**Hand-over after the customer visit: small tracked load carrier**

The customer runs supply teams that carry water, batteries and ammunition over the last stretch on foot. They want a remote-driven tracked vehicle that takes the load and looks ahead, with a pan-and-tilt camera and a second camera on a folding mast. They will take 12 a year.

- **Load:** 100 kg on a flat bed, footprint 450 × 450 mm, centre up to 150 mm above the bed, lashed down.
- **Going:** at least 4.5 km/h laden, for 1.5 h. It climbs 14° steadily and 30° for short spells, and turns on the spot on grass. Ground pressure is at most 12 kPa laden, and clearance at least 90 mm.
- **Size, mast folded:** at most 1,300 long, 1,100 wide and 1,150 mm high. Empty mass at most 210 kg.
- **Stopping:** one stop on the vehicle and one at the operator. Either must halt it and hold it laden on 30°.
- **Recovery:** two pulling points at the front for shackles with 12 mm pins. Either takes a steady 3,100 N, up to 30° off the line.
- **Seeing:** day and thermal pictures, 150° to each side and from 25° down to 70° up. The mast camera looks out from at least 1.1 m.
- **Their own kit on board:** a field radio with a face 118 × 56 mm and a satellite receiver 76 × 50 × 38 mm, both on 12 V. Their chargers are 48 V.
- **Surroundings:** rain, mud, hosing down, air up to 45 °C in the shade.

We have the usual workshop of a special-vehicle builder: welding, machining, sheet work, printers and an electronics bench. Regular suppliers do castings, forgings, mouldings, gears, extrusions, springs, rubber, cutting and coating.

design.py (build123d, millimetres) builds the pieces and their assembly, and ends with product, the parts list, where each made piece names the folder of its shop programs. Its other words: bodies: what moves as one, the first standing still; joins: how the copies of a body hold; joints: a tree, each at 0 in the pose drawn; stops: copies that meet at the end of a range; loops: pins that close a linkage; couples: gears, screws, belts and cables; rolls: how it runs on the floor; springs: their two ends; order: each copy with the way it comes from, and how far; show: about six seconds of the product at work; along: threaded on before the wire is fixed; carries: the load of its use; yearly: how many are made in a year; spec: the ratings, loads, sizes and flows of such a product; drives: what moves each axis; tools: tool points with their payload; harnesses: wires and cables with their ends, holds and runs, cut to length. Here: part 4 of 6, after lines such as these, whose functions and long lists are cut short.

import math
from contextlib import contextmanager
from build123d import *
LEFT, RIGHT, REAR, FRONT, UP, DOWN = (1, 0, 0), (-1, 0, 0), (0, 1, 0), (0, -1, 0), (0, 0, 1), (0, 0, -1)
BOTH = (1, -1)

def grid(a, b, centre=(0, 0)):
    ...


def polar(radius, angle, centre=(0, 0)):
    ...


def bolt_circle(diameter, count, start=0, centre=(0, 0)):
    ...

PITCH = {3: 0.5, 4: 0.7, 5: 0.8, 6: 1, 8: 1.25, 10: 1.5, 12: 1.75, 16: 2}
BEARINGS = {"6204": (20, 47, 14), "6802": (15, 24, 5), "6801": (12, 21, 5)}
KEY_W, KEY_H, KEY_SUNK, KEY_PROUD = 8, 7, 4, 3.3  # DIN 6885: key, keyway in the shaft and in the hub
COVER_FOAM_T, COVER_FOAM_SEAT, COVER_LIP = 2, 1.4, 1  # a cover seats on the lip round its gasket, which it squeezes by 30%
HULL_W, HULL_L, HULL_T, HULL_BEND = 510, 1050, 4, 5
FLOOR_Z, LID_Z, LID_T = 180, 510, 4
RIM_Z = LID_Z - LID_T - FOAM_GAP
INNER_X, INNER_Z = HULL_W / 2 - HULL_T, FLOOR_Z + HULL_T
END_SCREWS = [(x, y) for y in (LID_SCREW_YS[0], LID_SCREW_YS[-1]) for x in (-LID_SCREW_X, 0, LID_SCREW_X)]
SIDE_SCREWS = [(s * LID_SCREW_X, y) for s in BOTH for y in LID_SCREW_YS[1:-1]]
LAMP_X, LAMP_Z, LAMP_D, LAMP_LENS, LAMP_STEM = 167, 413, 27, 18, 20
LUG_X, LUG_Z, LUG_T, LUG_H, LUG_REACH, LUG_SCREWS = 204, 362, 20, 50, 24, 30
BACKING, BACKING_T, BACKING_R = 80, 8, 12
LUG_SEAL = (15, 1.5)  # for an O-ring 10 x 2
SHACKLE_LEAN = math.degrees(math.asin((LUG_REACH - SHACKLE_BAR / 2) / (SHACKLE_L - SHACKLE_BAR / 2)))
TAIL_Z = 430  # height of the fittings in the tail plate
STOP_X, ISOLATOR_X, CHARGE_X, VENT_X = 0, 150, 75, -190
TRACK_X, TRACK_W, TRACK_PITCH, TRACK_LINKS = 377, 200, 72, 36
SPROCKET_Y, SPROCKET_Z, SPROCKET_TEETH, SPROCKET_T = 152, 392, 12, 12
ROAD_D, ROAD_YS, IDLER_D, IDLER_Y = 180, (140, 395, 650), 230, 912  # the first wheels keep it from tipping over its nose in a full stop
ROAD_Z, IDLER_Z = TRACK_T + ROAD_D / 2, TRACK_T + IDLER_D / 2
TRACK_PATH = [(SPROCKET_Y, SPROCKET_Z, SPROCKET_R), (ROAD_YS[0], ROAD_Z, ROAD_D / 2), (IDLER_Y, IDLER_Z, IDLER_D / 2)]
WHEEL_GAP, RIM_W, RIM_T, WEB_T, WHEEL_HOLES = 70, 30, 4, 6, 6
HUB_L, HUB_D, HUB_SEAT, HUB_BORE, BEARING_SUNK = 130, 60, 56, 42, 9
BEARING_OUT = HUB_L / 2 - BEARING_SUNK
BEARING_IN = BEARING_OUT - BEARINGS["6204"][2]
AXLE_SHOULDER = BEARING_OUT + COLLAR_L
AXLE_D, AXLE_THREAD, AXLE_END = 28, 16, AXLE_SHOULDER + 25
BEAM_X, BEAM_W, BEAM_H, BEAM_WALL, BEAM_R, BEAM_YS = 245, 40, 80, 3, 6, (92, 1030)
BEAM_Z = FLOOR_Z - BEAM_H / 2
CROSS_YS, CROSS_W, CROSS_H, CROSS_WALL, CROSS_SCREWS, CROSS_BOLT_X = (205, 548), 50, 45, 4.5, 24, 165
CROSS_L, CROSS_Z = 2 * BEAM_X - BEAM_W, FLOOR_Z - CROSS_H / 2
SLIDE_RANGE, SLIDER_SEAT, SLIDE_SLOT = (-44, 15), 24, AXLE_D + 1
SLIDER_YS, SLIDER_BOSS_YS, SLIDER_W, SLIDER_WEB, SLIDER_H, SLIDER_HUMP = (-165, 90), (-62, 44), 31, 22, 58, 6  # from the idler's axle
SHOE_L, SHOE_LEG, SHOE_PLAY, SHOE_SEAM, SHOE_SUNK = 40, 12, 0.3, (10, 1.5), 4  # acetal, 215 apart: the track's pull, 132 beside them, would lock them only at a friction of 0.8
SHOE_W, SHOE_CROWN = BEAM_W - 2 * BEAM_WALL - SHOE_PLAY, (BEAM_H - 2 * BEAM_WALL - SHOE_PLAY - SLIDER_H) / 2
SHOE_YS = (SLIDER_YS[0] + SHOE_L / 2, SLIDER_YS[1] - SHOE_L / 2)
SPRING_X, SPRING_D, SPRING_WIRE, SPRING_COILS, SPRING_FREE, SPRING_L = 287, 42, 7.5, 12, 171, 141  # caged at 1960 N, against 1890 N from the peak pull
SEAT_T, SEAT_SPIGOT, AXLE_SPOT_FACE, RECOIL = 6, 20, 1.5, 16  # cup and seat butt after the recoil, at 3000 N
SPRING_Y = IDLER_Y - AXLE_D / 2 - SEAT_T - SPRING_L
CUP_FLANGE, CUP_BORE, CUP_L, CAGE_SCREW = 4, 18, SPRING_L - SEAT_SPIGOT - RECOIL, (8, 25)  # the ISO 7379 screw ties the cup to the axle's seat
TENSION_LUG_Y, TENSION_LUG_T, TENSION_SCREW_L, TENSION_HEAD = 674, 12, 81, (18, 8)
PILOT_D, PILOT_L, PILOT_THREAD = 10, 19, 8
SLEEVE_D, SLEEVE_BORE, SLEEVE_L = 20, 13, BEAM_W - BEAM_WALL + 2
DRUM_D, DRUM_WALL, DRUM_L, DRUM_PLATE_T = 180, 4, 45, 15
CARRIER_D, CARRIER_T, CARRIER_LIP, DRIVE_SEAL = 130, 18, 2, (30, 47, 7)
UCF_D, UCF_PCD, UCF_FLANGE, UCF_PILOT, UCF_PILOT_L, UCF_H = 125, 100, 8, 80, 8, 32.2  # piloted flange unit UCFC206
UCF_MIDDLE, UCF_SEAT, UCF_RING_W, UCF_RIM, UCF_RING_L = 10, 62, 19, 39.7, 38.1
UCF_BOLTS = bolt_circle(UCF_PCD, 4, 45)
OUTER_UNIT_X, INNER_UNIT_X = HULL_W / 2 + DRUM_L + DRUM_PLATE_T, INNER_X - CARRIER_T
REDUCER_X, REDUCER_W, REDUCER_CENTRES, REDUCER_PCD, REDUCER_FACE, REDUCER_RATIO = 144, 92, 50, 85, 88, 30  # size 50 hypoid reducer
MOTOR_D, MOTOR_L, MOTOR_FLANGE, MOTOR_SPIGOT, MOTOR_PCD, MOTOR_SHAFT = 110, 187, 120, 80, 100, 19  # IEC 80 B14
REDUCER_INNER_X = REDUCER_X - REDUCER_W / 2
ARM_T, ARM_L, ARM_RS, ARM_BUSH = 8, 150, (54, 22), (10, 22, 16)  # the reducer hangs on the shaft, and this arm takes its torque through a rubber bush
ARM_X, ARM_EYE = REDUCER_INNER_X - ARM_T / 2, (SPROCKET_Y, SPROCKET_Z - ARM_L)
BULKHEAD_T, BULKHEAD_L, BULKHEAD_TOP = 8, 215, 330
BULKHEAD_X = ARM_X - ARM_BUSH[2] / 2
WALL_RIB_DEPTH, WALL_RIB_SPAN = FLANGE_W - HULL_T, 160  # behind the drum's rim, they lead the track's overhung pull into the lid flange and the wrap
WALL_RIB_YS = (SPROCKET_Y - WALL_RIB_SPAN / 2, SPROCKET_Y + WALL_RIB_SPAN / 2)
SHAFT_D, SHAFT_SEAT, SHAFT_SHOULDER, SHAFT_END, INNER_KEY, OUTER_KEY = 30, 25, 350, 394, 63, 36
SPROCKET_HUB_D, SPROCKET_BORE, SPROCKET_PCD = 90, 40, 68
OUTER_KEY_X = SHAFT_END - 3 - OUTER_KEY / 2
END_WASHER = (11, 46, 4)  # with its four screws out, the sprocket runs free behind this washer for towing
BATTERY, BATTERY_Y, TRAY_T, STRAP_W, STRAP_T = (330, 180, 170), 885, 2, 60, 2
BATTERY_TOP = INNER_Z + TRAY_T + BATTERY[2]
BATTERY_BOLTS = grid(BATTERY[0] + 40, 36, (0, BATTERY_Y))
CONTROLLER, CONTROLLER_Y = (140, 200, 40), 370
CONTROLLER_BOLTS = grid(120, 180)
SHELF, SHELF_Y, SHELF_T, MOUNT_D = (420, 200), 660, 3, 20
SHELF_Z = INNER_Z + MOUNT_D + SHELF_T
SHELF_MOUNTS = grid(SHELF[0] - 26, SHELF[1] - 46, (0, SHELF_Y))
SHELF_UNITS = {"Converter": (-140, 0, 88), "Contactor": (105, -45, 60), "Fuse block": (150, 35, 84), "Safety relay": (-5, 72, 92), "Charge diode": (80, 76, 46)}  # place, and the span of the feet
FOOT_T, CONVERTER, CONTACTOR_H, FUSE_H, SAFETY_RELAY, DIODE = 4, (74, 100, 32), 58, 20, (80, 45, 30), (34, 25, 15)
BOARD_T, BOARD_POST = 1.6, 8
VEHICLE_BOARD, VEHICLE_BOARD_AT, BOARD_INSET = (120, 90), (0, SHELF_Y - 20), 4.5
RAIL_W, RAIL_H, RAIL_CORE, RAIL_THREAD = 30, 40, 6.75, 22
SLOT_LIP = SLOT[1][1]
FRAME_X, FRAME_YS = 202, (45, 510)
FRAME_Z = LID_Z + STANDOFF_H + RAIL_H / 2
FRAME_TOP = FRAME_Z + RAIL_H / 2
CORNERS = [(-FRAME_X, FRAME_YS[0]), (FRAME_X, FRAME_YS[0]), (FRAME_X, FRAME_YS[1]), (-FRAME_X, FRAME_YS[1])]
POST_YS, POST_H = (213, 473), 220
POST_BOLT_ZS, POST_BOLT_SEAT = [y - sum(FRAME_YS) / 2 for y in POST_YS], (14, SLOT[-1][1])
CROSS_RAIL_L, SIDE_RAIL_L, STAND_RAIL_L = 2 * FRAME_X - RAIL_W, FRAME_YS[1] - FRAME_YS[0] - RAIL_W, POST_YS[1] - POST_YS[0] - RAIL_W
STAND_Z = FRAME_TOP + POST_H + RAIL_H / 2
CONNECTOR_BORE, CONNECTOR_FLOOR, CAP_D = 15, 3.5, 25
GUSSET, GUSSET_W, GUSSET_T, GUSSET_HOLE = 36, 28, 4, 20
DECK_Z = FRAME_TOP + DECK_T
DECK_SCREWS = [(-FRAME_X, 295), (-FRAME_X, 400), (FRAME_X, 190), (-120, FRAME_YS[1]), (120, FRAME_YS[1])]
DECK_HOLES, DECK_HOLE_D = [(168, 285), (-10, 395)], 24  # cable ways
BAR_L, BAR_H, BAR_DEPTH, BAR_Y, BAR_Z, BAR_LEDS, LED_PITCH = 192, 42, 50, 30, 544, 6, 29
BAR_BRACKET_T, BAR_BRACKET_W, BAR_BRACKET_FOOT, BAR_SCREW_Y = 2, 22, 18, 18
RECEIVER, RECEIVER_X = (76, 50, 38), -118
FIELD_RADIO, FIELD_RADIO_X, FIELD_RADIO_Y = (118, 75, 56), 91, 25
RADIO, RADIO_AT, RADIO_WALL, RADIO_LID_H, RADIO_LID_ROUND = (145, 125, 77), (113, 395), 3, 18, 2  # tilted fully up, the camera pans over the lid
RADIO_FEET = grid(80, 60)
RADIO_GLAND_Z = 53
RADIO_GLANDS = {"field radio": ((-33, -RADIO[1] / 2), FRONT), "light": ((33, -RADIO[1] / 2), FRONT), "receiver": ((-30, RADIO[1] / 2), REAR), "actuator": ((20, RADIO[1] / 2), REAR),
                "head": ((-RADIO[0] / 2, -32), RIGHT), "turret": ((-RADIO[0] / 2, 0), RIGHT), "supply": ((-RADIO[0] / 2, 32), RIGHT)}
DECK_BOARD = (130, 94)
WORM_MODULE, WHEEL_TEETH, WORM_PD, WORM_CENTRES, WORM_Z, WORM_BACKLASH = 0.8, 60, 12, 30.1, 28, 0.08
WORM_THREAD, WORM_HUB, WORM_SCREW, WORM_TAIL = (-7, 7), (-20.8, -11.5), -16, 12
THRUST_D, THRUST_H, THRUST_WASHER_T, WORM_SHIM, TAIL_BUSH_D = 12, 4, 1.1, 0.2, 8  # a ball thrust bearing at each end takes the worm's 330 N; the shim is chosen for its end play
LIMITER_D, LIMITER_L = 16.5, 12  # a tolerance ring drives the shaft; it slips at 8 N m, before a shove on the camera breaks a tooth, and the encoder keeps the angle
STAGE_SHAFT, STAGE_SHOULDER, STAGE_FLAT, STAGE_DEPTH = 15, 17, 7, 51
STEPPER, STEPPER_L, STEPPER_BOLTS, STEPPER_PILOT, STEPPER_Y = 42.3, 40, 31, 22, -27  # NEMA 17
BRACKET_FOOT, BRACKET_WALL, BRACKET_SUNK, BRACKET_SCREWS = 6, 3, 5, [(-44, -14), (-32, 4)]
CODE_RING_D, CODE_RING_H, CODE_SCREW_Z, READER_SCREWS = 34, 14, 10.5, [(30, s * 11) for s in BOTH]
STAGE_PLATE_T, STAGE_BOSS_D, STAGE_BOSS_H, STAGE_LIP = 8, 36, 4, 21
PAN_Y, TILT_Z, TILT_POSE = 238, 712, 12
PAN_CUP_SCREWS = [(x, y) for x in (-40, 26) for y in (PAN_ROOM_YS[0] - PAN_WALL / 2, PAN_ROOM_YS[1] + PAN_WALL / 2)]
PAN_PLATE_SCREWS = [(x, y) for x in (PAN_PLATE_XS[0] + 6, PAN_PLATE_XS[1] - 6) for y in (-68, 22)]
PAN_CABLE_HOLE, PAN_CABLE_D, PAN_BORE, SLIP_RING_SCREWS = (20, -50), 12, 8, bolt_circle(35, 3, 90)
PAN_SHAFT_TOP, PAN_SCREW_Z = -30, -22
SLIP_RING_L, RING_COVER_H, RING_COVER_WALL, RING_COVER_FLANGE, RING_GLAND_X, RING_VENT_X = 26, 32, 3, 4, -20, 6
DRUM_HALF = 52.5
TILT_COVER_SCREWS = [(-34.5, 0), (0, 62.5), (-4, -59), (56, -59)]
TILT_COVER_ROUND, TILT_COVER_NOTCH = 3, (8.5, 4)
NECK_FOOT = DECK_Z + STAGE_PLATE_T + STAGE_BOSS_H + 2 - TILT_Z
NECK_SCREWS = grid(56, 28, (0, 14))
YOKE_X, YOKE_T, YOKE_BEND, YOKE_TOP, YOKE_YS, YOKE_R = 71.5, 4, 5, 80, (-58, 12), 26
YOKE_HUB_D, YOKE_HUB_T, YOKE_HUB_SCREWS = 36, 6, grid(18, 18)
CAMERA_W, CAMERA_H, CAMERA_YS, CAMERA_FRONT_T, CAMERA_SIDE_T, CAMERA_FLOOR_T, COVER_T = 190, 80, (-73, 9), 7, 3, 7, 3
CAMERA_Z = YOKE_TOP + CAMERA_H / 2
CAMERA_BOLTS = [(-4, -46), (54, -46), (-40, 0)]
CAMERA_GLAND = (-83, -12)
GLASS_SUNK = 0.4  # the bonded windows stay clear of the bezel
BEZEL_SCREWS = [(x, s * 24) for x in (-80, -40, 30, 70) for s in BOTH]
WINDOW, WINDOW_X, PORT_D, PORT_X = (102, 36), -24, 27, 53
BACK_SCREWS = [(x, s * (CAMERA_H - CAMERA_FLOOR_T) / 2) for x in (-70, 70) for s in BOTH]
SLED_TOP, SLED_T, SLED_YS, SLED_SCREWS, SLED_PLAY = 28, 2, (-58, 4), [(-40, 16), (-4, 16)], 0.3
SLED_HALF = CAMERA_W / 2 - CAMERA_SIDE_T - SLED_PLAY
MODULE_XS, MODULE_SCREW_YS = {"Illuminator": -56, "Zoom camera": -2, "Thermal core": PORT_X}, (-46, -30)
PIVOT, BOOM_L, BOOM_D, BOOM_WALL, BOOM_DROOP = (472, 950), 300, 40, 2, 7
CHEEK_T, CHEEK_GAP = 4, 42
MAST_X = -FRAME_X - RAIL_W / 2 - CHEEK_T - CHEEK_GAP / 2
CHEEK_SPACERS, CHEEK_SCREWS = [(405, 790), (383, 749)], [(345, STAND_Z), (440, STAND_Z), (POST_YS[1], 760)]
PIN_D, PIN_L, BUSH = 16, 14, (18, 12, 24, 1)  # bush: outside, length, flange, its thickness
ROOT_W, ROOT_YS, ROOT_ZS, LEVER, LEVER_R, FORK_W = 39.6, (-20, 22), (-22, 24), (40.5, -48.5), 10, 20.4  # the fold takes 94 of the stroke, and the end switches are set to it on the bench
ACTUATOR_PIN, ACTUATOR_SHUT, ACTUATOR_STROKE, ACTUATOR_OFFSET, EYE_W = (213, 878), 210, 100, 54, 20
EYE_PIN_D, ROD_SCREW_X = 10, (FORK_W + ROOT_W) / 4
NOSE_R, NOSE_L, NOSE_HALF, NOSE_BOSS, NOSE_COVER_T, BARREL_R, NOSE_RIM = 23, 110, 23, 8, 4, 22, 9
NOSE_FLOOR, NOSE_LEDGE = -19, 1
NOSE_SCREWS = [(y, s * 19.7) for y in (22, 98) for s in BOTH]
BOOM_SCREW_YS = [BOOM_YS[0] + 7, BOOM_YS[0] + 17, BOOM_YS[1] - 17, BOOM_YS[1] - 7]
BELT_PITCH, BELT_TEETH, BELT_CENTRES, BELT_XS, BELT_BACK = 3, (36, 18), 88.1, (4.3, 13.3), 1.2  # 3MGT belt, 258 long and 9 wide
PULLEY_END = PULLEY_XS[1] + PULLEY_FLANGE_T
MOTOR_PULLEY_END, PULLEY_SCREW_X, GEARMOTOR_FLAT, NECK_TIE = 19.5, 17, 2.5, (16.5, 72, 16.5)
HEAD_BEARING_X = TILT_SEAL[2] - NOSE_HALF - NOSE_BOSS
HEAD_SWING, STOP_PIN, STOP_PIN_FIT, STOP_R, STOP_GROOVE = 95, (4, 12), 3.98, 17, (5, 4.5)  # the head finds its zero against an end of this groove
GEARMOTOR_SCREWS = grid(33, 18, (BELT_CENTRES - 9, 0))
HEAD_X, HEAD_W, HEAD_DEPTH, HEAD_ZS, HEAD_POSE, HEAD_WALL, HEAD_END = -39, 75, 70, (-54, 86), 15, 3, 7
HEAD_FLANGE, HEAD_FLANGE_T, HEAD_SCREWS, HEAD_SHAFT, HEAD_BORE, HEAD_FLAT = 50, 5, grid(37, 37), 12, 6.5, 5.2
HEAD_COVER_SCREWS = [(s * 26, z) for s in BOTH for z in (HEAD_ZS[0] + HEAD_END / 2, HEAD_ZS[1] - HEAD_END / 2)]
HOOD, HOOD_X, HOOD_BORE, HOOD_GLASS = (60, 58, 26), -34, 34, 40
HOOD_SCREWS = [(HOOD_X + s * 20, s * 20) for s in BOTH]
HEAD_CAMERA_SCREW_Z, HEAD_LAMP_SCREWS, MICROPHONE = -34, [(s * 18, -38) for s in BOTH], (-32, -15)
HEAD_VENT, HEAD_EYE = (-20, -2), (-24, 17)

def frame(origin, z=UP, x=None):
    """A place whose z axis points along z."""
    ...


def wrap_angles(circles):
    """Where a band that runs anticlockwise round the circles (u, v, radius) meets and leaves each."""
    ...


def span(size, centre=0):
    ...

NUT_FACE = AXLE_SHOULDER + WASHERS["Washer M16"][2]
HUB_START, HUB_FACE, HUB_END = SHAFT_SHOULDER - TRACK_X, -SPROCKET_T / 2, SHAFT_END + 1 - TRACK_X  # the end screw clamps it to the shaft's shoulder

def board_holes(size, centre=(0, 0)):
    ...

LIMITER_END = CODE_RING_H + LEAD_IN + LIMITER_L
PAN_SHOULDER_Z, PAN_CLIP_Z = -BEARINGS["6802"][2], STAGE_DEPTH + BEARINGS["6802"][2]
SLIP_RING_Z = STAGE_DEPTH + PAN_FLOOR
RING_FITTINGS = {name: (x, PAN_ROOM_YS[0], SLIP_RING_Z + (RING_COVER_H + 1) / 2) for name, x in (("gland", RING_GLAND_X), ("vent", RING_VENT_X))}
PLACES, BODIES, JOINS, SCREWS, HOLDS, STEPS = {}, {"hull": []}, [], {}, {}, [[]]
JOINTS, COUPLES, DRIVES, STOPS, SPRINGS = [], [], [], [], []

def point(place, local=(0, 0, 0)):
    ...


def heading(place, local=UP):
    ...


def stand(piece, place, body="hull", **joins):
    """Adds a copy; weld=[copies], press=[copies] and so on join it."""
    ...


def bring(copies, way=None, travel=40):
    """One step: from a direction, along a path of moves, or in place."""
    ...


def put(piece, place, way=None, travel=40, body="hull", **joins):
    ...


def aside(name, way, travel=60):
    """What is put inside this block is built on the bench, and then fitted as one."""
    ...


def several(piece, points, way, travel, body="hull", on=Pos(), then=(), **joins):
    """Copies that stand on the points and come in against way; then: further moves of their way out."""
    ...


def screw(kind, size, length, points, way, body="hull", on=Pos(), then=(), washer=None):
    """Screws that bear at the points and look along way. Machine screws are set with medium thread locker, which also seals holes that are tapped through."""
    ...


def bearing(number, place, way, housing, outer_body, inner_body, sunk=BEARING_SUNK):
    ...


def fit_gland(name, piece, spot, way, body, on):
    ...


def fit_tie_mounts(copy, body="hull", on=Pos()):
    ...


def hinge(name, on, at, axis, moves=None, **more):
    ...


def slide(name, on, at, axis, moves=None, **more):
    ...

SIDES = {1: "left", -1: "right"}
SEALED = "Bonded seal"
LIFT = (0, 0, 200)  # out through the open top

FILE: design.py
def fit_hull():
    """MIG fillet welds throughout, before painting."""
    wrap = put("Hull wrap", Pos())
    for points, way in ((END_SCREWS[:3], 50), (END_SCREWS[3:], -50)):
        several("Clinch nut M6", [(x, y, RIM_Z - HULL_T) for x, y in points], DOWN, 6, then=[(0, way, 0), LIFT], press=[wrap])
    for s in BOTH:
        put("Bulkhead", Pos(s * (BULKHEAD_X - BULKHEAD_T / 2)), [(0, 60, 10), (0, 0, 330)], weld=[wrap])
    for s in BOTH:
        out, inward = (s, 0, 0), (-s, 0, 0)
        with aside(f"{SIDES[s]} wall", out):
            side = put("Hull side", Pos(s * (HULL_W - HULL_T) / 2), weld=[wrap])
            put("Seal carrier", frame((s * INNER_X, SPROCKET_Y, SPROCKET_Z), inward), inward, weld=[side])
            ribs = [put(piece, Pos(s * (INNER_X - WALL_RIB_DEPTH / 2), y), inward, weld=[side, wrap]) for piece, y in zip(("Front wall rib", "Rear wall rib"), WALL_RIB_YS)]
            drum = put("Drum", frame((s * HULL_W / 2, SPROCKET_Y, SPROCKET_Z), out), out, weld=[side])
            put("Drum plate", frame((s * (HULL_W / 2 + DRUM_L), SPROCKET_Y, SPROCKET_Z), out), out, weld=[drum])
        with aside(f"{SIDES[s]} flange", UP):
            flange = put("Lid flange", frame((0, HULL_L / 2, RIM_Z), UP, out), weld=[side, wrap, *ribs])
            several("Clinch nut M6", [(x, y, RIM_Z - HULL_T) for x, y in SIDE_SCREWS if s * x > 0], DOWN, 6, press=[flange])
    put("Tail guard", Pos(Y=HULL_L), REAR, weld=[wrap])
    for s, swing in ((1, 0), (-1, 180 + SHACKLE_LEAN)):
        lamp = frame((s * LAMP_X, 0, LAMP_Z), FRONT)
        put("Panel gasket M10", lamp, FRONT)
        bring([stand("Nose lamp", lamp), stand("Nose lens", lamp)], FRONT, 30)
        several("Thin nut M10", [(s * LAMP_X, HULL_T, LAMP_Z)], REAR, 50, then=[LIFT])
        several("Lug O-ring", [(s * LUG_X, -LUG_SEAL[1] / 2, LUG_Z + t * LUG_SCREWS / 2) for t in BOTH], FRONT, 10)
        put("Tow lug", Pos(s * LUG_X, 0, LUG_Z), FRONT)
        put("Backing plate", Pos(s * LUG_X, HULL_T, LUG_Z), [(0, 50, 0), (-s * 30, 0, 0), LIFT])
        screw("Cap screw", 10, 30, [(s * LUG_X, HULL_T + BACKING_T, LUG_Z + t * LUG_SCREWS / 2) for t in BOTH], REAR, then=[(0, 40, 0), LIFT])
        body, pin = f"{SIDES[s]} shackle", (s * LUG_X, -LUG_REACH, LUG_Z)
        place = frame(pin, (-s, 0, 0), (0, *polar(1, -90 - swing)))
        put("Shackle bow", place, FRONT, 60, body)
        put("Shackle pin", place, (-s, 0, 0), 60, body)
        hinge(body, "hull", pin, RIGHT, range=[round(-SHACKLE_LEAN - swing, 1), round(180 + SHACKLE_LEAN - swing, 1)], slack=True, holds_by="hand")

def fit_wheel(name, carrier, disc, s, y, z):
    out = (s, 0, 0)
    place = frame((s * TRACK_X, y, z), out)
    with aside(name, out, 160):
        hub = put("Wheel hub", place, body=name)
        discs = [put(disc, frame((s * TRACK_X + t * WHEEL_GAP / 2, y, z), (t, 0, 0)), (t, 0, 0), body=name, weld=[hub]) for t in BOTH]  # TIG
        bearing("6204", place * Pos(Z=-BEARING_OUT), (-s, 0, 0), hub, name, carrier)
        put("Bearing spacer", place * Pos(Z=-BEARING_IN), out, 120, carrier)
        bearing("6204", place * Pos(Z=BEARING_IN), out, hub, name, carrier)
        for t in BOTH:
            put("Wheel seal", place * frame((0, 0, t * HUB_L / 2), (0, 0, -t)), (s * t, 0, 0), 12, name, press=[hub])
            several("Seal collar", [(0, 0, t * BEARING_OUT)], (0, 0, t), 12, carrier, place)
    put("Washer M16", place * Pos(Z=AXLE_SHOULDER), out, 30, carrier)
    put("Locknut M16", place * Pos(Z=NUT_FACE), out, 30, carrier)
    hinge(name, carrier, point(place), LEFT)
    return name, discs


def fit_running_gear(s):
    side, out = SIDES[s], (s, 0, 0)
    carrier, nut, adjuster = f"{side} idler slide", f"{side} tension nut", f"{side} tension screw"
    guide = Pos(s * BEAM_X, IDLER_Y, BEAM_Z)
    idler = frame((s * TRACK_X, IDLER_Y, IDLER_Z), out)
    on_spring = lambda y, way=REAR: frame((s * SPRING_X, y, IDLER_Z), way, out)
    thrust_face = on_spring(TENSION_LUG_Y + TENSION_LUG_T)
    bolts = [(y + t * CROSS_SCREWS / 2, CROSS_Z) for y in CROSS_YS for t in BOTH]
    with aside(f"{side} beam", out):
        beam = put(f"{side.title()} beam", Pos(s * BEAM_X, 0, BEAM_Z))
        for y in ROAD_YS:
            put("Stub axle", frame((s * TRACK_X, y, ROAD_Z), out), out, 50, weld=[beam])  # MIG, on both walls
        several("Beam sleeve", [(s * (CROSS_L / 2 + BEAM_WALL), y, z) for y, z in bolts], out, SLEEVE_L, weld=[beam])
        put("Tension lug", on_spring(TENSION_LUG_Y), out, weld=[beam])
        spindle = put("Tension screw", thrust_face, REAR, PILOT_L + 2, adjuster)
        put("Thin nut M10", on_spring(TENSION_LUG_Y, FRONT), FRONT, 10, adjuster)
        with aside(f"{side} spring pack", REAR, 30):  # screwed together under a press
            cup = put("Spring cup", on_spring(SPRING_Y), body=nut)
            spring = put("Recoil spring", on_spring(SPRING_Y), REAR, CUP_L + 5, carrier)
            pad = put("Axle seat", on_spring(SPRING_Y + SPRING_L, FRONT), REAR, 25, carrier)
            tie = put("Shoulder screw", on_spring(SPRING_Y + SPRING_L - SEAT_SPIGOT, FRONT), FRONT, SPRING_L, carrier)
            runner = put("Screw seat", on_spring(SPRING_Y - CUP_FLANGE), FRONT, 15, nut, press=[cup])
        with aside(f"{side} slider", REAR, 290):
            slider = put("Slider", guide, body=carrier)
            for t in BOTH:
                several("Slider shoe", [(0, y, t * SLIDER_H / 2) for y in SHOE_YS], (0, 0, t), 15, carrier, guide)
                screw("Button screw", 4, 10, [(0, y, t * (SLIDER_H / 2 + SHOE_CROWN - SHOE_SUNK)) for y in SHOE_YS], (0, 0, t), carrier, guide)
        axle = put("Idler axle", idler, out, 45, carrier, press=[slider])
        screw("Cap screw", 6, 35, [(s * SPRING_X, IDLER_Y + AXLE_D / 2 - AXLE_SPOT_FACE, IDLER_Z)], REAR, carrier)
    screw("Hexagon bolt", 12, 65, [(s * (CROSS_L / 2 + BEAM_WALL + SLEEVE_L), y, z) for y, z in bolts], out)
    for y, way in zip(BEAM_YS, (FRONT, REAR)):
        put("Beam plug", frame((s * BEAM_X, y, BEAM_Z), UP, (-way[1], 0, 0)), way, 15, press=[beam])
    # The screw sets the track's sag; the thin nut then clamps it to its lug. The idler recoils when a stone enters the track.
    slide(nut, "hull", point(on_spring(SPRING_Y)), REAR, range=list(SLIDE_RANGE))
    slide(carrier, nut, point(on_spring(SPRING_Y + CUP_L)), FRONT, range=[0, RECOIL])
    hinge(adjuster, "hull", point(thrust_face), FRONT, range=[int(360 * end / PITCH[12]) for end in SLIDE_RANGE])
    COUPLES.append({"follows": nut, "drive": adjuster, "ratio": PITCH[12] / 360, "between": [runner, spindle]})
    STOPS.extend({"joint": nut, "at": end, "between": [axle, beam]} for end in SLIDE_RANGE)
    STOPS.extend({"joint": carrier, "at": end, "between": [copy, cup]} for end, copy in ((0, tie), (RECOIL, pad)))
    SPRINGS.append({"copy": spring, "from": [nut, point(on_spring(SPRING_Y))], "to": [carrier, point(on_spring(SPRING_Y + SPRING_L))]})
    wheels = [fit_wheel(f"{side} road wheel {k + 1}", "hull", "Road disc", s, y, ROAD_Z) for k, y in enumerate(ROAD_YS)]
    return wheels + [fit_wheel(f"{side} idler", carrier, "Idler disc", s, IDLER_Y, IDLER_Z)]


def motor_place(s):
    return frame((s * REDUCER_X, SPROCKET_Y + REDUCER_FACE, SPROCKET_Z - REDUCER_CENTRES), REAR, UP)


def fit_drive(s, wheels):
    side, out, inward = SIDES[s], (s, 0, 0), (-s, 0, 0)
    body, rotor_body = f"{side} sprocket", f"{side} rotor"
    axle, motor = frame((0, SPROCKET_Y, SPROCKET_Z), out, (0, *polar(1, wrap_angles(TRACK_PATH)[0][0]))), motor_place(s)
    put("Shaft seal", axle * Pos(Z=INNER_X - CARRIER_LIP - DRIVE_SEAL[2]), inward, 20, press=[f"Seal carrier-{BOTH.index(s) + 1}"])
    for x, way, then in ((INNER_UNIT_X, inward, [(-s * 30, 0, 0), LIFT]), (OUTER_UNIT_X, out, [])):
        unit = frame((s * x, SPROCKET_Y, SPROCKET_Z), way, (0, -way[0], 0))
        bring([stand("Flange unit", unit), stand("Flange unit insert", unit * Pos(Z=UCF_MIDDLE)), stand("Flange unit ring", unit * Pos(Z=UCF_H - UCF_RING_L), body)], [(20 * way[0], 0, 0), *then])
        screw("Cap screw", 10, 25, [(u, v, UCF_FLANGE) for u, v in UCF_BOLTS], UP, on=unit, then=then)
    with aside(f"{side} geared motor", [(0, 130, 0), (0, 0, 320)]):
        _, wheel, pinion = bring([stand("Reducer housing", Pos(s * REDUCER_X, SPROCKET_Y, SPROCKET_Z)), stand("Reducer wheel", axle * Pos(Z=REDUCER_X), body), stand("Reducer pinion", motor, rotor_body)])
        stator, rotor, *_ = bring([stand("Motor stator", motor), stand("Motor rotor", motor, rotor_body), stand("Brake magnet", motor), stand("Brake disc", motor, rotor_body), stand("Motor encoder", motor)], REAR, 50)
        screw("Hexagon bolt", 6, 20, [(u, v, -10) for u, v in bolt_circle(MOTOR_PCD, 4, 45)], DOWN, on=motor)
        with aside(f"{side} torque arm", inward):
            arm = put("Torque arm", Pos(s * ARM_X, SPROCKET_Y, SPROCKET_Z))
            several("Arm bush", [(s * ARM_X, *ARM_EYE)], out, 20, press=[arm])
        screw("Cap screw", 8, 20, [(s * (REDUCER_INNER_X - ARM_T), y, z) for y, z in bolt_circle(REDUCER_PCD, 4, 0, (SPROCKET_Y, SPROCKET_Z))], inward)
    screw("Hexagon bolt", 10, 40, [(s * (BULKHEAD_X + ARM_BUSH[2]), *ARM_EYE)], out, then=[(0, 360, 0), (0, 0, 300)], washer="Washer")
    several("Locknut M10", [(s * (BULKHEAD_X - BULKHEAD_T), *ARM_EYE)], inward, 30, then=[(0, 0, 300)])
    put("Drive shaft", axle, out, 270, body)
    put("Reducer key", axle * Pos(SHAFT_SEAT / 2 - KEY_SUNK, 0, REDUCER_INNER_X + INNER_KEY / 2), [(-s * 90, 0, 0), LIFT], body=body)
    put("Sprocket key", axle * Pos(SHAFT_SEAT / 2 - KEY_SUNK, 0, OUTER_KEY_X), heading(axle, LEFT), 12, body)
    put("Sprocket hub", axle * Pos(Z=TRACK_X), out, 50, body)
    sprocket = put("Sprocket", axle * Pos(Z=TRACK_X), out, 30, body)
    screw("Cap screw", 10, 25, [(u, v, TRACK_X + SPROCKET_T / 2) for u, v in bolt_circle(SPROCKET_PCD, 4, 45)], UP, body, axle, washer="Wedge washer")
    for z, way, then in ((REDUCER_INNER_X, DOWN, [(-s * 20, 0, 0), LIFT]), (TRACK_X + HUB_END, UP, [])):
        several("End washer", [(0, 0, z)], way, 15, body, axle, then)
        screw("Cap screw", 10, 25, [(0, 0, z + way[2] * END_WASHER[2])], way, body, axle, then, "Wedge washer")
    track = put("Track", Pos(s * TRACK_X), "opened")  # it is endless, and is levered on with the idler run forward
    hinge(body, "hull", (s * TRACK_X, SPROCKET_Y, SPROCKET_Z), LEFT)
    hinge(rotor_body, "hull", point(motor), REAR)
    COUPLES.append({"follows": rotor_body, "drive": body, "ratio": REDUCER_RATIO, "between": [pinion, wheel], "unit": True})
    COUPLES.extend({"follows": name, "drive": body, "between": [discs[0], sprocket], "belt": track} for name, discs in wheels)
    DRIVES.append({"joint": body, "by": [stator, rotor], "rated": 70, "peak": 130, "speed": 600, "brake": True})


def tail_place(x):
    return frame((x, HULL_L, TAIL_Z), REAR)


def shelf_place(unit):
    x, y, _ = SHELF_UNITS[unit]
    return Pos(x, SHELF_Y + y, SHELF_Z)


def fit_electrics():
    put("Motor controller", Pos(0, CONTROLLER_Y, INNER_Z), UP, 330)
    screw("Button screw", 6, 12, [(x, CONTROLLER_Y + y, FLOOR_Z) for x, y in CONTROLLER_BOLTS], DOWN, washer=SEALED)
    several("Rubber mount", [(x, y, INNER_Z) for x, y in SHELF_MOUNTS], UP, 330)
    screw("Button screw", 6, 12, [(x, y, FLOOR_Z) for x, y in SHELF_MOUNTS], DOWN, washer=SEALED)
    with aside("electronics", UP, 310):
        tray = put("Electronics tray", Pos(Z=SHELF_Z))
        posts, board_z = board_holes(VEHICLE_BOARD, VEHICLE_BOARD_AT), SHELF_Z - SHELF_T + BOARD_POST
        several("Board post", [(x, y, SHELF_Z - SHELF_T) for x, y in posts], UP, 10, press=[tray])
        put("Vehicle board", Pos(*VEHICLE_BOARD_AT, board_z), UP)
        screw("Button screw", 3, 6, [(x, y, board_z + BOARD_T) for x, y in posts], UP)
        for unit, (_, _, feet) in SHELF_UNITS.items():
            several("Clinch nut M4", [(x, 0, -SHELF_T) for x in span(feet)], DOWN, 6, on=shelf_place(unit), press=[tray])
            put(unit, shelf_place(unit), UP)
            screw("Cap screw", 4, 10, [(x, 0, FOOT_T) for x in span(feet)], UP, on=shelf_place(unit))
        fit_tie_mounts(tray)
    screw("Button screw", 6, 10, [(x, y, SHELF_Z) for x, y in SHELF_MOUNTS], UP)
    several("Panel gasket M22", [(x, HULL_L, TAIL_Z) for x in (STOP_X, CHARGE_X)], REAR, 10)
    bring([stand("Stop button", tail_place(STOP_X)), stand("Stop mushroom", tail_place(STOP_X), "stop mushroom")], REAR, 50)
    slide("stop button", "hull", point(tail_place(STOP_X)), FRONT, "stop mushroom", range=[0, 5], holds_by=["Stop button-1", "Stop mushroom-1"])
    put("Charge socket", tail_place(CHARGE_X), REAR, 25)
    several("Panel nut M22", [(x, HULL_L - HULL_T, TAIL_Z) for x in (STOP_X, CHARGE_X)], FRONT, 50, then=[LIFT])
    with aside("isolator", [(0, -90, 0), LIFT]):
        bring([stand("Isolator", tail_place(ISOLATOR_X)), stand("Isolator key", tail_place(ISOLATOR_X), "isolator key")])
        put("Panel gasket M22", frame((ISOLATOR_X, HULL_L - HULL_T, TAIL_Z), FRONT), REAR, 50)
    hinge("isolator key", "hull", point(tail_place(ISOLATOR_X)), REAR, range=[0, 90], holds_by=["Isolator-1", "Isolator key-1"])
    several("Panel nut M22", [(ISOLATOR_X, HULL_L, TAIL_Z)], REAR, 45)
    put("Panel gasket M12", tail_place(VENT_X), REAR)
    put("Vent", tail_place(VENT_X), REAR, 15)
    several("Panel nut M12", [(VENT_X, HULL_L - HULL_T, TAIL_Z)], FRONT, 50, then=[LIFT])
    put("Battery tray", Pos(0, BATTERY_Y, INNER_Z), UP, 330)
    put("Battery", Pos(0, BATTERY_Y, INNER_Z + TRAY_T), UP, 330)
    pad = put("Battery pad", Pos(0, BATTERY_Y, BATTERY_TOP), UP, 160)
    put("Battery strap", Pos(0, BATTERY_Y, INNER_Z + TRAY_T), UP, 330, glue=[pad])
    screw("Button screw", 6, 20, [(x, y, FLOOR_Z) for x, y in BATTERY_BOLTS], DOWN, washer=SEALED)
    several("Locknut M6", [(x, y, INNER_Z + TRAY_T + STRAP_T) for x, y in BATTERY_BOLTS], UP, 12)
    fit_tie_mounts("Battery strap-1")


def fit_rail(name, piece, middle, along, way, nuts=()):
    """A rail with its hammer nuts, each given by the point on the face and the way that this looks."""
    with aside(name, way):
        put(piece, frame(middle, along))
        for spot, out in sorted(nuts, key=lambda nut: Vector(nut[0]).dot(Vector(along))):
            put("Hammer nut", frame(Vector(spot) - Vector(out) * SLOT_LIP, out, along), along, SIDE_RAIL_L)


def close_connector(connector, place, way, size=RAIL_W):
    back = tuple(-v for v in way)
    screw("Button screw", 8, 20, [Vector(way) * (size / 2 - CONNECTOR_FLOOR)], back, on=place)
    return lambda: several("Connector cap", [Vector(back) * (size / 2)], back, 10, on=place, press=[connector])


GUSSETS = {"receiver": [frame((RECEIVER_X + s * RECEIVER[0] / 2, FRAME_YS[0], FRAME_TOP), UP, (s, 0, 0)) for s in BOTH], "field radio": [frame((FIELD_RADIO_X + FIELD_RADIO[0] / 2, FRAME_YS[0], FRAME_TOP))],
           "stand": [frame((-FRAME_X, y + s * RAIL_W / 2, FRAME_TOP), UP, (0, s, 0)) for y, s in zip(POST_YS, BOTH)]}
BAR_BRACKETS = [frame((s * BAR_L / 2, FRAME_YS[0], FRAME_Z - RAIL_H / 2), UP, (s, 0, 0)) for s in BOTH]


def fit_gussets(name):
    for place in GUSSETS[name]:
        put("Gusset", place, UP, 50)
        screw("Button screw", 6, 12, [(GUSSET_HOLE, 0, GUSSET_T)], UP, on=place)
        screw("Button screw", 6, 12, [(GUSSET_T, 0, GUSSET_HOLE)], LEFT, on=place)


def fit_frame():
    feet = lambda *names: [(point(place, (GUSSET_HOLE, 0, 0)), UP) for name in names for place in GUSSETS[name]]
    deck = [((x, y, FRAME_TOP), UP) for x, y in DECK_SCREWS]
    fit_rail("front rail", "Cross rail", (0, FRAME_YS[0], FRAME_Z), LEFT, None, feet("receiver", "field radio") + [(point(place, (BAR_BRACKET_FOOT, 0, 0)), DOWN) for place in BAR_BRACKETS])
    corners = [Pos(x, y, FRAME_Z) * Rot(0, 0, 90 * k) for k, (x, y) in enumerate(CORNERS)]
    cubes = [put("Corner connector", place, UP, 50) for place in corners[:2]]
    for s in BOTH:
        fit_rail(f"{SIDES[s]} rail", "Side rail" if s > 0 else "Mast rail", (s * FRAME_X, sum(FRAME_YS) / 2, FRAME_Z), REAR, UP, [nut for nut in deck if nut[0][0] == s * FRAME_X] + (feet("stand") if s < 0 else []))
    cubes += [put("Corner connector", place, UP, 50) for place in corners[2:]]
    fit_rail("rear rail", "Cross rail", (0, FRAME_YS[1], FRAME_Z), LEFT, UP, [nut for nut in deck if nut[0][1] == FRAME_YS[1]])
    for cap in [close_connector(cube, place, way) for cube, place in zip(cubes, corners) for way in (LEFT, REAR)]:
        cap()
    bring([stand("Standoff", Pos(x, y, LID_Z)) for x, y in CORNERS], DOWN, 15)
    plate = put("Deck plate", Pos(Z=FRAME_TOP), UP)
    several("Deck grommet", [(x, y, DECK_Z) for x, y in DECK_HOLES], UP, 10, snap=[plate])
    screw("Button screw", 6, 12, [(x, y, DECK_Z) for x, y in DECK_SCREWS], UP)
    fit_tie_mounts("Deck plate-1")


def fit_front_units():
    put("Satellite receiver", Pos(RECEIVER_X, FRAME_YS[0], FRAME_TOP), UP)
    fit_gussets("receiver")
    place = Pos(FIELD_RADIO_X, FIELD_RADIO_Y, FRAME_TOP)
    unit = bring([stand(piece, place) for piece in ("Field radio", "Field radio cap", "Field radio keys")], [(0, -10, 10), (0, 0, 60)])[0]
    fit_gussets("field radio")
    put("Cable tie", place * Pos(Y=38), "tied", tie=[unit])
    for place in BAR_BRACKETS:
        bracket = put("Light bracket", place, DOWN)
        screw("Button screw", 6, 10, [(BAR_BRACKET_FOOT, 0, -BAR_BRACKET_T)], DOWN, on=place)
        put("Bar tie", place * Pos(BAR_BRACKET_T / 2, 0, -5.5), "tied", tie=[bracket])
    bar, _, lens = bring([stand(piece, Pos(0, BAR_Y, BAR_Z)) for piece in ("Light bar", "Light bar reflector", "Light bar lens")], FRONT, 70)
    JOINS.append([lens, bar, "glue"])
    for s in BOTH:
        screw("Cap screw", 6, 10, [(s * (BAR_L / 2 + BAR_BRACKET_T), BAR_Y + BAR_SCREW_Y, BAR_Z)], (s, 0, 0))


PAN_STAGE = frame((0, PAN_Y, DECK_Z), DOWN)
TILT_STAGE = frame((-DRUM_HALF, PAN_Y, TILT_Z), LEFT, UP)
TURRET = Pos(0, PAN_Y, TILT_Z)
YOKE = TURRET * Rot(-TILT_POSE, 0, 0)
CAMERA = YOKE * Pos(Z=CAMERA_Z)


def fit_stage_plate(piece, stage, fixed, moving):
    plate = put(piece, stage, body=fixed)
    return bearing("6802", stage * Pos(Z=-BEARINGS["6802"][2]), heading(stage), plate, fixed, moving)


def fit_stage_seal(seal, plate, stage, fixed):
    put(seal, stage * Pos(Z=-STAGE_PLATE_T - STAGE_BOSS_H), heading(stage, DOWN), 15, fixed, press=[plate])


def fit_code_ring(place, way, body):
    put("Code ring", place, heading(place, way), 70, body)
    screw("Set screw", 4, 6, [(0, STAGE_FLAT + 6, CODE_SCREW_Z)], REAR, body, place)


def fit_worm_wheel(place, way, body, shaft):
    with aside(f"{body} wheel", heading(place, way), 70):
        wheel = put("Worm wheel", place, body=body)
        put("Tolerance ring", place * Pos(Z=LIMITER_END - LIMITER_L), heading(place, DOWN), 15, body, press=[wheel, shaft])
    return wheel


def thrust_bearing(place, way, fixed, moving):
    bring([stand("Thrust washer", place, fixed), stand("Thrust race", place * Pos(Z=THRUST_WASHER_T + 0.05), moving)], way, 25)


def fit_stage_motor(name, stage, fixed, wheel, speed):
    rotor_body = f"{name} rotor"
    mesh = stage * frame((-WORM_CENTRES, 0, WORM_Z), REAR)
    motor = mesh * Pos(Z=STEPPER_Y)
    put("Code reader", stage, heading(stage, LEFT), 30, fixed)
    screw("Cap screw", 3, 14, [(x, y, 8) for x, y in READER_SCREWS], UP, fixed, stage)
    with aside(f"{name} drive", heading(stage, RIGHT), 40):
        bracket = put("Motor bracket", stage, body=fixed)
        put("Tail bush", mesh * Pos(Z=WORM_TAIL), heading(mesh, DOWN), 10, fixed, press=[bracket])
        with aside(f"{name} motor", heading(mesh, DOWN), 50):
            unit = bring([stand("Stepper case", motor * Rot(0, 0, -90 * (name == "tilt")), fixed), stand("Stepper rotor", motor, rotor_body)])
            thrust_bearing(mesh * Pos(Z=WORM_HUB[0] - WORM_SHIM - THRUST_H), heading(mesh), fixed, rotor_body)
            put("Worm shim", mesh * Pos(Z=WORM_HUB[0] - WORM_SHIM), heading(mesh), 25, rotor_body)
            worm = put("Worm", mesh, heading(mesh), 25, rotor_body)
            thrust_bearing(mesh * frame((0, 0, WORM_TAIL), DOWN), heading(mesh), fixed, rotor_body)
            screw("Set screw", 3, 4, [(-6, 0, WORM_SCREW)], RIGHT, rotor_body, mesh)
        screw("Button screw", 3, 6, [(x, y, BRACKET_WALL) for x, y in grid(STEPPER_BOLTS, STEPPER_BOLTS)], UP, fixed, motor)
    screw("Cap screw", 4, 10, [(x, y, BRACKET_SUNK - STAGE_PLATE_T) for x, y in BRACKET_SCREWS], DOWN, fixed, stage, washer=SEALED)
    hinge(rotor_body, fixed, point(mesh), heading(mesh))
    COUPLES.append({"follows": rotor_body, "drive": name, "ratio": -WHEEL_TEETH, "between": [worm, wheel]})
    # The stepper gives 0.3 N m at the driver's setting; packed with synthetic worm grease, 60:1 passes 38%. The camera asks 2 N m.
    DRIVES.append({"joint": name, "by": unit, "rated": 5, "peak": 6.5, "speed": speed})


def fit_pan():
    stage = PAN_STAGE
    hinge("pan", "hull", point(stage), UP, range=[-175, 175])
    with aside("pan gearbox", UP, 100):
        fit_stage_plate("Pan plate", stage, "hull", "pan")
        fit_stage_seal("Pan seal", "Pan plate-1", stage, "hull")
        shaft = put("Pan shaft", stage, UP, 80, "pan")
        fit_code_ring(stage, UP, "pan")
        fit_stage_motor("pan", stage, "hull", fit_worm_wheel(stage, UP, "pan", shaft), 40)
        put("Pan spacer", stage, DOWN, 35, "pan")
        with aside("pan cup", DOWN, 70):
            cup = put("Pan cup", stage)  # on a film of flange sealant, as are the drum's covers, the pedestal, the boom's spigots, the lens hood, the head lamp, the head shaft's flange and the glands in tapped holes; the film isn't drawn
            bearing("6802", stage * Pos(Z=STAGE_DEPTH), UP, cup, "hull", "pan")
        screw("Button screw", 3, 16, [(x, y, -STAGE_PLATE_T) for x, y in PAN_CUP_SCREWS], DOWN, on=stage)
        put("Circlip 15", stage * Pos(Z=PAN_CLIP_Z), DOWN, 10, "pan", snap=[shaft])
        bring([stand("Slip ring", stage), stand("Slip ring rotor", stage, "pan", glue=[shaft])], DOWN, 20)  # a bead of silicone in the bore turns the rotor, and lets it be pulled out
        screw("Button screw", 3, 8, [(x, y, SLIP_RING_Z + 2.5) for x, y in SLIP_RING_SCREWS], UP, on=stage)
    screw("Button screw", 4, 14, [(x, y, -STAGE_PLATE_T) for x, y in PAN_PLATE_SCREWS], DOWN, on=stage)
    with aside("slip ring cover", DOWN):
        cover = put("Slip ring cover", stage)
        several("Panel gasket M12", RING_FITTINGS.values(), FRONT, 5, on=stage)
        fit_gland("cover", "Gland M12", RING_FITTINGS["gland"], FRONT, "hull", stage)
        several("Vent", [RING_FITTINGS["vent"]], FRONT, 15, on=stage)
        several("Panel nut M12", [(x, y + RING_COVER_WALL, z) for x, y, z in RING_FITTINGS.values()], REAR, 10, on=stage, then=[(0, 0, 30)])
        put("Slip ring gasket", stage * Pos(Z=SLIP_RING_Z + COVER_FOAM_SEAT - COVER_FOAM_T), UP, 10, glue=[cover])
    screw("Button screw", 3, 10, [(x, y, SLIP_RING_Z + RING_COVER_FLANGE) for x, y in PAN_CUP_SCREWS], UP, on=stage)


def fit_camera():
    front, back = CAMERA_YS
    ahead, behind = heading(CAMERA, FRONT), heading(CAMERA, REAR)
    box = put("Camera box", CAMERA, body="tilt")
    put("Camera window", CAMERA * Pos(WINDOW_X, front + GLASS_SUNK), ahead, 10, "tilt", glue=[box])
    put("Thermal window", CAMERA * frame((PORT_X, front + GLASS_SUNK, 0), REAR), ahead, 10, "tilt", glue=[box])
    put("Bezel", CAMERA * Pos(Y=front), ahead, 10, "tilt")
    screw("Button screw", 4, 10, [(x, front - COVER_T, z) for x, z in BEZEL_SCREWS], FRONT, "tilt", CAMERA)
    with aside("camera modules", behind, 90):
        carrier = put("Module carrier", CAMERA, body="tilt")
        for s in BOTH:
            several("Clinch nut M4", [(s * (SLED_HALF - SLED_T), y, z) for y, z in SLED_SCREWS], (-s, 0, 0), 6, "tilt", CAMERA, press=[carrier])
        for piece, x in MODULE_XS.items():
            put(piece, CAMERA * Pos(x), heading(CAMERA, DOWN), 30, "tilt")
        screw("Button screw", 3, 8, [(x, y, SLED_TOP) for x in MODULE_XS.values() for y in MODULE_SCREW_YS], UP, "tilt", CAMERA)
    for s in BOTH:
        screw("Cap screw", 4, 8, [(s * CAMERA_W / 2, y, z) for y, z in SLED_SCREWS], (s, 0, 0), "tilt", CAMERA, washer=SEALED)
    fit_gland("camera", "Gland M8", (*CAMERA_GLAND, -CAMERA_H / 2), DOWN, "tilt", CAMERA)
    put("Yoke", YOKE, heading(YOKE, DOWN), 30, "tilt")
    screw("Cap screw", 6, 10, [(x, y, YOKE_TOP - YOKE_T) for x, y in CAMERA_BOLTS], DOWN, "tilt", YOKE)


def fit_tilt():
    """A tube through the empty seal seat backs each inner ring as the shaft is pressed in. The seals follow, over a thimble on the tang."""
    stage, far = TILT_STAGE, frame((DRUM_HALF, PAN_Y, TILT_Z), RIGHT, UP)
    shaft, notch = stage * Rot(0, 0, -TILT_POSE), DRUM_HALF + STAGE_PLATE_T - TILT_COVER_NOTCH[1]
    hinge("tilt", "pan", point(TURRET), RIGHT, range=[-30 - TILT_POSE, 80 - TILT_POSE])
    with aside("tilt gearbox", UP, 30):
        near = fit_stage_plate("Drive cover", stage, "pan", "tilt")
        with aside("tilt shaft", LEFT, 30):
            axle = put("Tilt shaft", shaft, body="tilt", press=[near])
            wheel = fit_worm_wheel(shaft, DOWN, "tilt", axle)
            fit_code_ring(shaft, DOWN, "tilt")
        fit_stage_seal("Tilt seal", "Drive cover-1", stage, "pan")
        fit_stage_motor("tilt", stage, "pan", wheel, 20)
        put("Tilt drum", TURRET, LEFT, 130, "pan")
        fit_tie_mounts("Tilt drum-1", "pan", TURRET)
        screw("Button screw", 3, 12, [(-notch, y, z) for y, z in TILT_COVER_SCREWS], RIGHT, "pan", TURRET)
        put("Pedestal", TURRET, DOWN, 80, "pan")
        screw("Cap screw", 5, 20, [(x, y, NECK_FOOT + 7) for x, y in NECK_SCREWS], DOWN, "pan", TURRET)
    screw("Set screw", 6, 12, [(0, STAGE_SHOULDER / 2 + 11, PAN_SCREW_Z)], REAR, "pan", PAN_STAGE)
    with aside("end cover", LEFT, 30):
        JOINS.append([axle, fit_stage_plate("End cover", far, "pan", "tilt"), "press"])  # both rings are a push fit, located by shoulders
    screw("Button screw", 3, 12, [(notch, y, z) for y, z in TILT_COVER_SCREWS], LEFT, "pan", TURRET)
    fit_stage_seal("Tilt seal", "End cover-1", far, "pan")
    for s in BOTH:
        several("Yoke hub", [(s * (YOKE_X - YOKE_HUB_T), 0, 0)], (s, 0, 0), 10, "tilt", YOKE)
    with aside("camera", heading(YOKE), 110):
        fit_camera()
    several("Yoke grommet", [(-YOKE_X - YOKE_T, 0, 0)], RIGHT, 10, "tilt", YOKE, press=["Yoke-1"])  # behind it, neutral silicone plugs the shaft's bore round the wires; the plug isn't drawn
    for s in BOTH:
        screw("Button screw", 4, 10, [(s * (YOKE_X + YOKE_T), y, z) for y, z in YOKE_HUB_SCREWS], (s, 0, 0), "tilt", YOKE)
    screw("Cap screw", 6, 16, [(YOKE_X + YOKE_T, 0, 0)], LEFT, "tilt", YOKE)
    put("Camera gasket", CAMERA * frame((0, CAMERA_YS[1] - COVER_FOAM_SEAT, 0), REAR), heading(CAMERA, REAR), 20, "tilt", glue=["Camera box-1"])
    put("Camera back", CAMERA * Pos(Y=CAMERA_YS[1]), heading(CAMERA, REAR), 20, "tilt")
    screw("Button screw", 3, 10, [(x, CAMERA_YS[1] + COVER_T, z) for x, z in BACK_SCREWS], REAR, "tilt", CAMERA)


BOOM = Pos(MAST_X, *PIVOT) * Rot(BOOM_DROOP, 0, 0)
NECK = BOOM * Pos(Y=-BOOM_L)
HEAD_AXIS = NECK * Rot(HEAD_POSE - BOOM_DROOP, 0, 0)
HEAD = HEAD_AXIS * Pos(HEAD_X)
ROD_PIN = point(BOOM, (0, *LEVER))
ACTUATOR_RISE = math.degrees(math.atan2(ROD_PIN[2] - ACTUATOR_PIN[1], ROD_PIN[1] - ACTUATOR_PIN[0]))
ACTUATOR = Pos(MAST_X, *ACTUATOR_PIN) * Rot(ACTUATOR_RISE, 0, 0)
ACTUATOR_OUT = round(math.dist(ROD_PIN[1:], ACTUATOR_PIN) - ACTUATOR_SHUT, 1)

def fit_head():
    box = put("Head box", HEAD, body="head")
    several("Lamp grommet", [(-6, 0, HEAD_LAMP_SCREWS[0][1])], RIGHT, 80, "head", HEAD, press=[box])
    fit_tie_mounts("Head box-1", "head", HEAD)
    put("Head camera", HEAD, [[16 * v for v in heading(HEAD)], (-70, 0, 0)], body="head")
    screw("Cap screw", 5, 10, [(HOOD_X - 6, -HEAD_DEPTH / 2, HEAD_CAMERA_SCREW_Z)], FRONT, "head", HEAD, washer=SEALED)
    several("Sound membrane", [(MICROPHONE[0], HEAD_WALL - HEAD_DEPTH / 2, MICROPHONE[1])], REAR, 4, "head", HEAD, [(-70, 0, 0)], glue=[box])
    hood = put("Lens hood", HEAD * Pos(Z=HEAD_ZS[0]), heading(HEAD, DOWN), 20, "head")
    screw("Cap screw", 4, 12, [(x, y, HEAD_ZS[0] - 6) for x, y in HOOD_SCREWS], DOWN, "head", HEAD)
    several("Head window", [(HOOD_X, 0, HEAD_ZS[0] - HOOD[2] + 10)], DOWN, 15, "head", HEAD, glue=[hood])
    put("Head lamp", HEAD, LEFT, 20, "head")
    screw("Cap screw", 4, 12, [(6, y, z) for y, z in HEAD_LAMP_SCREWS], LEFT, "head", HEAD)
    with aside("head shaft", LEFT, 20):
        shaft = put("Head shaft", HEAD_AXIS * frame((0, 0, 0), LEFT), body="head")
        several("Stop pin", [(0, 0, -STOP_R)], LEFT, 10, "head", HEAD, press=[shaft])
    screw("Button screw", 4, 10, [(HEAD_FLANGE_T, y, z) for y, z in HEAD_SCREWS], LEFT, "head", HEAD)
    return shaft


def fit_boom():
    drive = NECK * Pos(Y=BELT_CENTRES)
    housing = put("Neck housing", NECK, body="boom")
    ring = bearing("6801", NECK * frame((HEAD_BEARING_X, 0, 0), LEFT), RIGHT, housing, "boom", "head")
    put("Tilt seal", NECK * frame((-NOSE_HALF - NOSE_BOSS, 0, 0), LEFT), RIGHT, 10, "boom", press=[housing])
    with aside("head drive", LEFT, 50):
        motor = bring([stand("Head gearmotor", drive, "boom"), stand("Head gearmotor shaft", drive, "head pulley")])
        small = put("Motor pulley", drive, LEFT, 25, "head pulley")
        screw("Set screw", 3, 4, [(PULLEY_SCREW_X, 0, GEARMOTOR_FLAT + 4)], UP, "head pulley", drive)
    screw("Button screw", 3, 10, [(-NOSE_HALF, y, z) for y, z in GEARMOTOR_SCREWS], RIGHT, "boom", NECK, washer=SEALED)
    put("Boom tube", BOOM, heading(BOOM, REAR), 30, "boom")
    root = put("Boom root", BOOM, heading(BOOM, REAR), 30, "boom")
    screw("Button screw", 4, 8, [(0, y, -BOOM_D / 2) for y in BOOM_SCREW_YS], DOWN, "boom", BOOM)
    for s in BOTH:
        several("Pivot bush", [(s * ROOT_W / 2, 0, 0)], (s, 0, 0), 15, "boom", BOOM, press=[root])
    fit_gland("boom", "Gland M10", (0, ROOT_YS[1], 0), REAR, "boom", BOOM)
    rod = Pos(*ROD_PIN) * Rot(ACTUATOR_RISE, 0, 0)
    with aside("mast drive", DOWN, 60):
        actuator = bring([stand("Actuator housing", ACTUATOR, "actuator"), stand("Actuator rod", rod, "actuator rod"), stand("Actuator motor", ACTUATOR, "actuator"),
                          stand("Actuator boot", ACTUATOR * frame((0, 24, -ACTUATOR_OFFSET - 20), DOWN), "actuator")])
        put("Eye pin", frame((MAST_X - CHEEK_GAP / 2, *ACTUATOR_PIN), LEFT), LEFT, CHEEK_GAP)
        for s in BOTH:
            put("Eye sleeve", frame((MAST_X + s * CHEEK_GAP / 2, *ACTUATOR_PIN), (-s, 0, 0)), (s, 0, 0), 15)
    put("Rod pin", rod * frame((-18, 0, 0), LEFT), LEFT, 42, "boom")
    screw("Set screw", 4, 5, [(ROD_SCREW_X, LEVER[0], LEVER[1] - EYE_PIN_D / 2 - 5)], DOWN, "boom", BOOM)
    hinge("mast", "hull", point(BOOM), RIGHT, "boom", range=[0, 90 + BOOM_DROOP])
    hinge("head", "boom", point(NECK), RIGHT, range=[-HEAD_SWING, HEAD_SWING])
    STOPS.extend({"joint": "head", "at": s * HEAD_SWING, "between": ["Stop pin-1", housing]} for s in BOTH)
    hinge("head pulley", "boom", point(drive), RIGHT)
    hinge("actuator swing", "hull", point(ACTUATOR), LEFT, "actuator", range=[-3.7, 3.4])
    slide("actuator stroke", "actuator", ROD_PIN, heading(ACTUATOR, REAR), "actuator rod", range=[-ACTUATOR_OUT, ACTUATOR_STROKE - ACTUATOR_OUT])
    DRIVES.extend([{"joint": "mast", "by": actuator[:2], "rated": 32, "peak": 32, "speed": 9.7}, {"joint": "head", "by": motor, "rated": 3, "peak": 3.8, "speed": 30}])
    return ring, small


def fit_head_axis(near, small):
    """A tube through the empty far seat backs the near inner ring as the shaft is pressed in. The far bearing follows, under a sleeve that bears on both its rings."""
    with aside("head", RIGHT, 60):
        shaft = fit_head()
    far = bearing("6801", NECK * frame((NOSE_LEDGE, 0, 0), RIGHT), LEFT, "Neck housing-1", "boom", "head", NOSE_HALF + NOSE_BOSS)
    JOINS.extend([shaft, ring, "press"] for ring in (near, far))  # a push fit; shoulder, pulley and circlip locate the rings
    belt = put("Head belt", NECK, "wound", body="boom")
    large = put("Head pulley", HEAD_AXIS, LEFT, 25, "head")
    put("Circlip 12", HEAD_AXIS * frame((PULLEY_END, 0, 0), LEFT, UP), LEFT, 12, "head", snap=[shaft])
    mount = put("Small tie mount", NECK * frame(NECK_TIE, DOWN), [heading(NECK, DOWN), (20, 0, 0)], body="boom", glue=["Neck housing-1"])
    HOLDS["neck"] = {"tie": mount, "at": point(NECK, Vector(NECK_TIE) - (0, 0, 4.8)), "along": heading(NECK, FRONT)}
    COUPLES.append({"follows": "head pulley", "drive": "head", "between": [small, large], "belt": belt})


def fit_mast():
    face = -FRAME_X - RAIL_W / 2
    nuts = [((face, y, z), RIGHT) for y, z in CHEEK_SCREWS]
    tops = [frame((-FRAME_X, y, STAND_Z), UP, (s, 0, 0)) for y, s in zip(POST_YS, BOTH)]
    for k, (y, gusset) in enumerate(zip(POST_YS, GUSSETS["stand"])):
        fit_rail(f"post {k + 1}", "Post", (-FRAME_X, y, FRAME_TOP + POST_H / 2), UP, UP, [(point(gusset, (0, 0, GUSSET_HOLE)), heading(gusset, LEFT))] + nuts[2:] * k)
    screw("Cap screw", 8, 50, [(-FRAME_X, y, FRAME_Z - RAIL_H / 2 + POST_BOLT_SEAT[1]) for y in POST_YS], DOWN)
    fit_gussets("stand")
    cubes = [put("Stand connector", place, UP) for place in tops]
    caps = [close_connector(cube, place, DOWN, RAIL_H) for cube, place in zip(cubes, tops)]
    fit_rail("stand rail", "Stand rail", (-FRAME_X, sum(POST_YS) / 2, STAND_Z), REAR, UP, nuts[:2])
    for cap in caps + [close_connector(cube, place, REAR) for cube, place in zip(cubes, tops)]:
        cap()
    inner, outer = MAST_X + CHEEK_GAP / 2, MAST_X - CHEEK_GAP / 2
    put("Inner cheek", Pos(inner), RIGHT)
    screw("Button screw", 6, 12, [(inner, y, z) for y, z in CHEEK_SCREWS], RIGHT)
    fit_tie_mounts("Inner cheek-1")
    several("Pivot pin", [(inner, *PIVOT)], RIGHT, 10)
    several("Cheek spacer", [(inner, y, z) for y, z in CHEEK_SPACERS], RIGHT, 10)
    screw("Cap screw", 8, 16, [(face, *PIVOT)], LEFT)
    screw("Button screw", 8, 16, [(face, y, z) for y, z in CHEEK_SPACERS], LEFT)
    with aside("boom", RIGHT, 70):
        neck = fit_boom()
    several("Pivot pin", [(outer + PIN_L, *PIVOT)], RIGHT, 20)
    put("Outer cheek", Pos(outer - CHEEK_T), [(-0.5, 0, 0), (0, 0, -250)])
    screw("Button screw", 8, 16, [(outer - CHEEK_T, y, z) for y, z in (PIVOT, *CHEEK_SPACERS)], RIGHT)
    screw("Cap screw", 5, 12, [(face, *ACTUATOR_PIN)], LEFT)
    screw("Button screw", 5, 12, [(outer - CHEEK_T, *ACTUATOR_PIN)], RIGHT)
    fit_head_axis(*neck)
    put("Neck gasket", NECK * frame((NOSE_HALF - COVER_FOAM_SEAT, 0, 0), LEFT), LEFT, 20, "boom", glue=["Neck housing-1"])
    put("Belt cover", NECK * Pos(NOSE_HALF), LEFT, 20, "boom")
    screw("Button screw", 3, 10, [(NOSE_HALF + NOSE_COVER_T, y, z) for y, z in NOSE_SCREWS], LEFT, "boom", NECK)
    put("Head gasket", HEAD * frame((COVER_T + COVER_FOAM_SEAT - HEAD_W, 0, 0), RIGHT, FRONT), RIGHT, 20, "head", glue=["Head box-1"])
    with aside("head cover", RIGHT, 20):
        put("Head cover", HEAD * Pos(-HEAD_W), body="head")
        several("Panel gasket M12", [(-HEAD_W, *HEAD_VENT)], RIGHT, 10, "head", HEAD)
        several("Head vent", [(-HEAD_W, *HEAD_VENT)], RIGHT, 15, "head", HEAD)
        several("Panel nut M12", [(COVER_T - HEAD_W, *HEAD_VENT)], LEFT, 10, "head", HEAD)
        put("Head eye", HEAD * frame((-HEAD_W, *HEAD_EYE), RIGHT, UP), RIGHT, 10, "head")
    screw("Button screw", 3, 10, [(-HEAD_W, y, z) for y, z in HEAD_COVER_SCREWS], RIGHT, "head", HEAD)


RADIO_BOX = Pos(*RADIO_AT, DECK_Z)


def fit_radio():
    put("Radio box", RADIO_BOX, UP, 20)
    screw("Button screw", 4, 10, [(x, y, RADIO_WALL) for x, y in RADIO_FEET], UP, on=RADIO_BOX, washer=SEALED)
    put("Deck board", RADIO_BOX * Pos(Z=RADIO_WALL + BOARD_POST), UP, 80)
    screw("Tapping screw", 2.9, 9.5, [(x, y, RADIO_WALL + BOARD_POST + BOARD_T) for x, y in board_holes(DECK_BOARD)], UP, on=RADIO_BOX)
    for name, ((x, y), way) in RADIO_GLANDS.items():
        several("Panel gasket M16", [(x, y, RADIO_GLAND_Z)], way, 5, on=RADIO_BOX)
        fit_gland(name, "Supply gland" if name == "supply" else "Gland M16", (x, y, RADIO_GLAND_Z), way, "hull", RADIO_BOX)
        several("Panel nut M16", [Vector(x, y, RADIO_GLAND_Z) - Vector(way) * RADIO_WALL], tuple(-v for v in way), 8, on=RADIO_BOX)
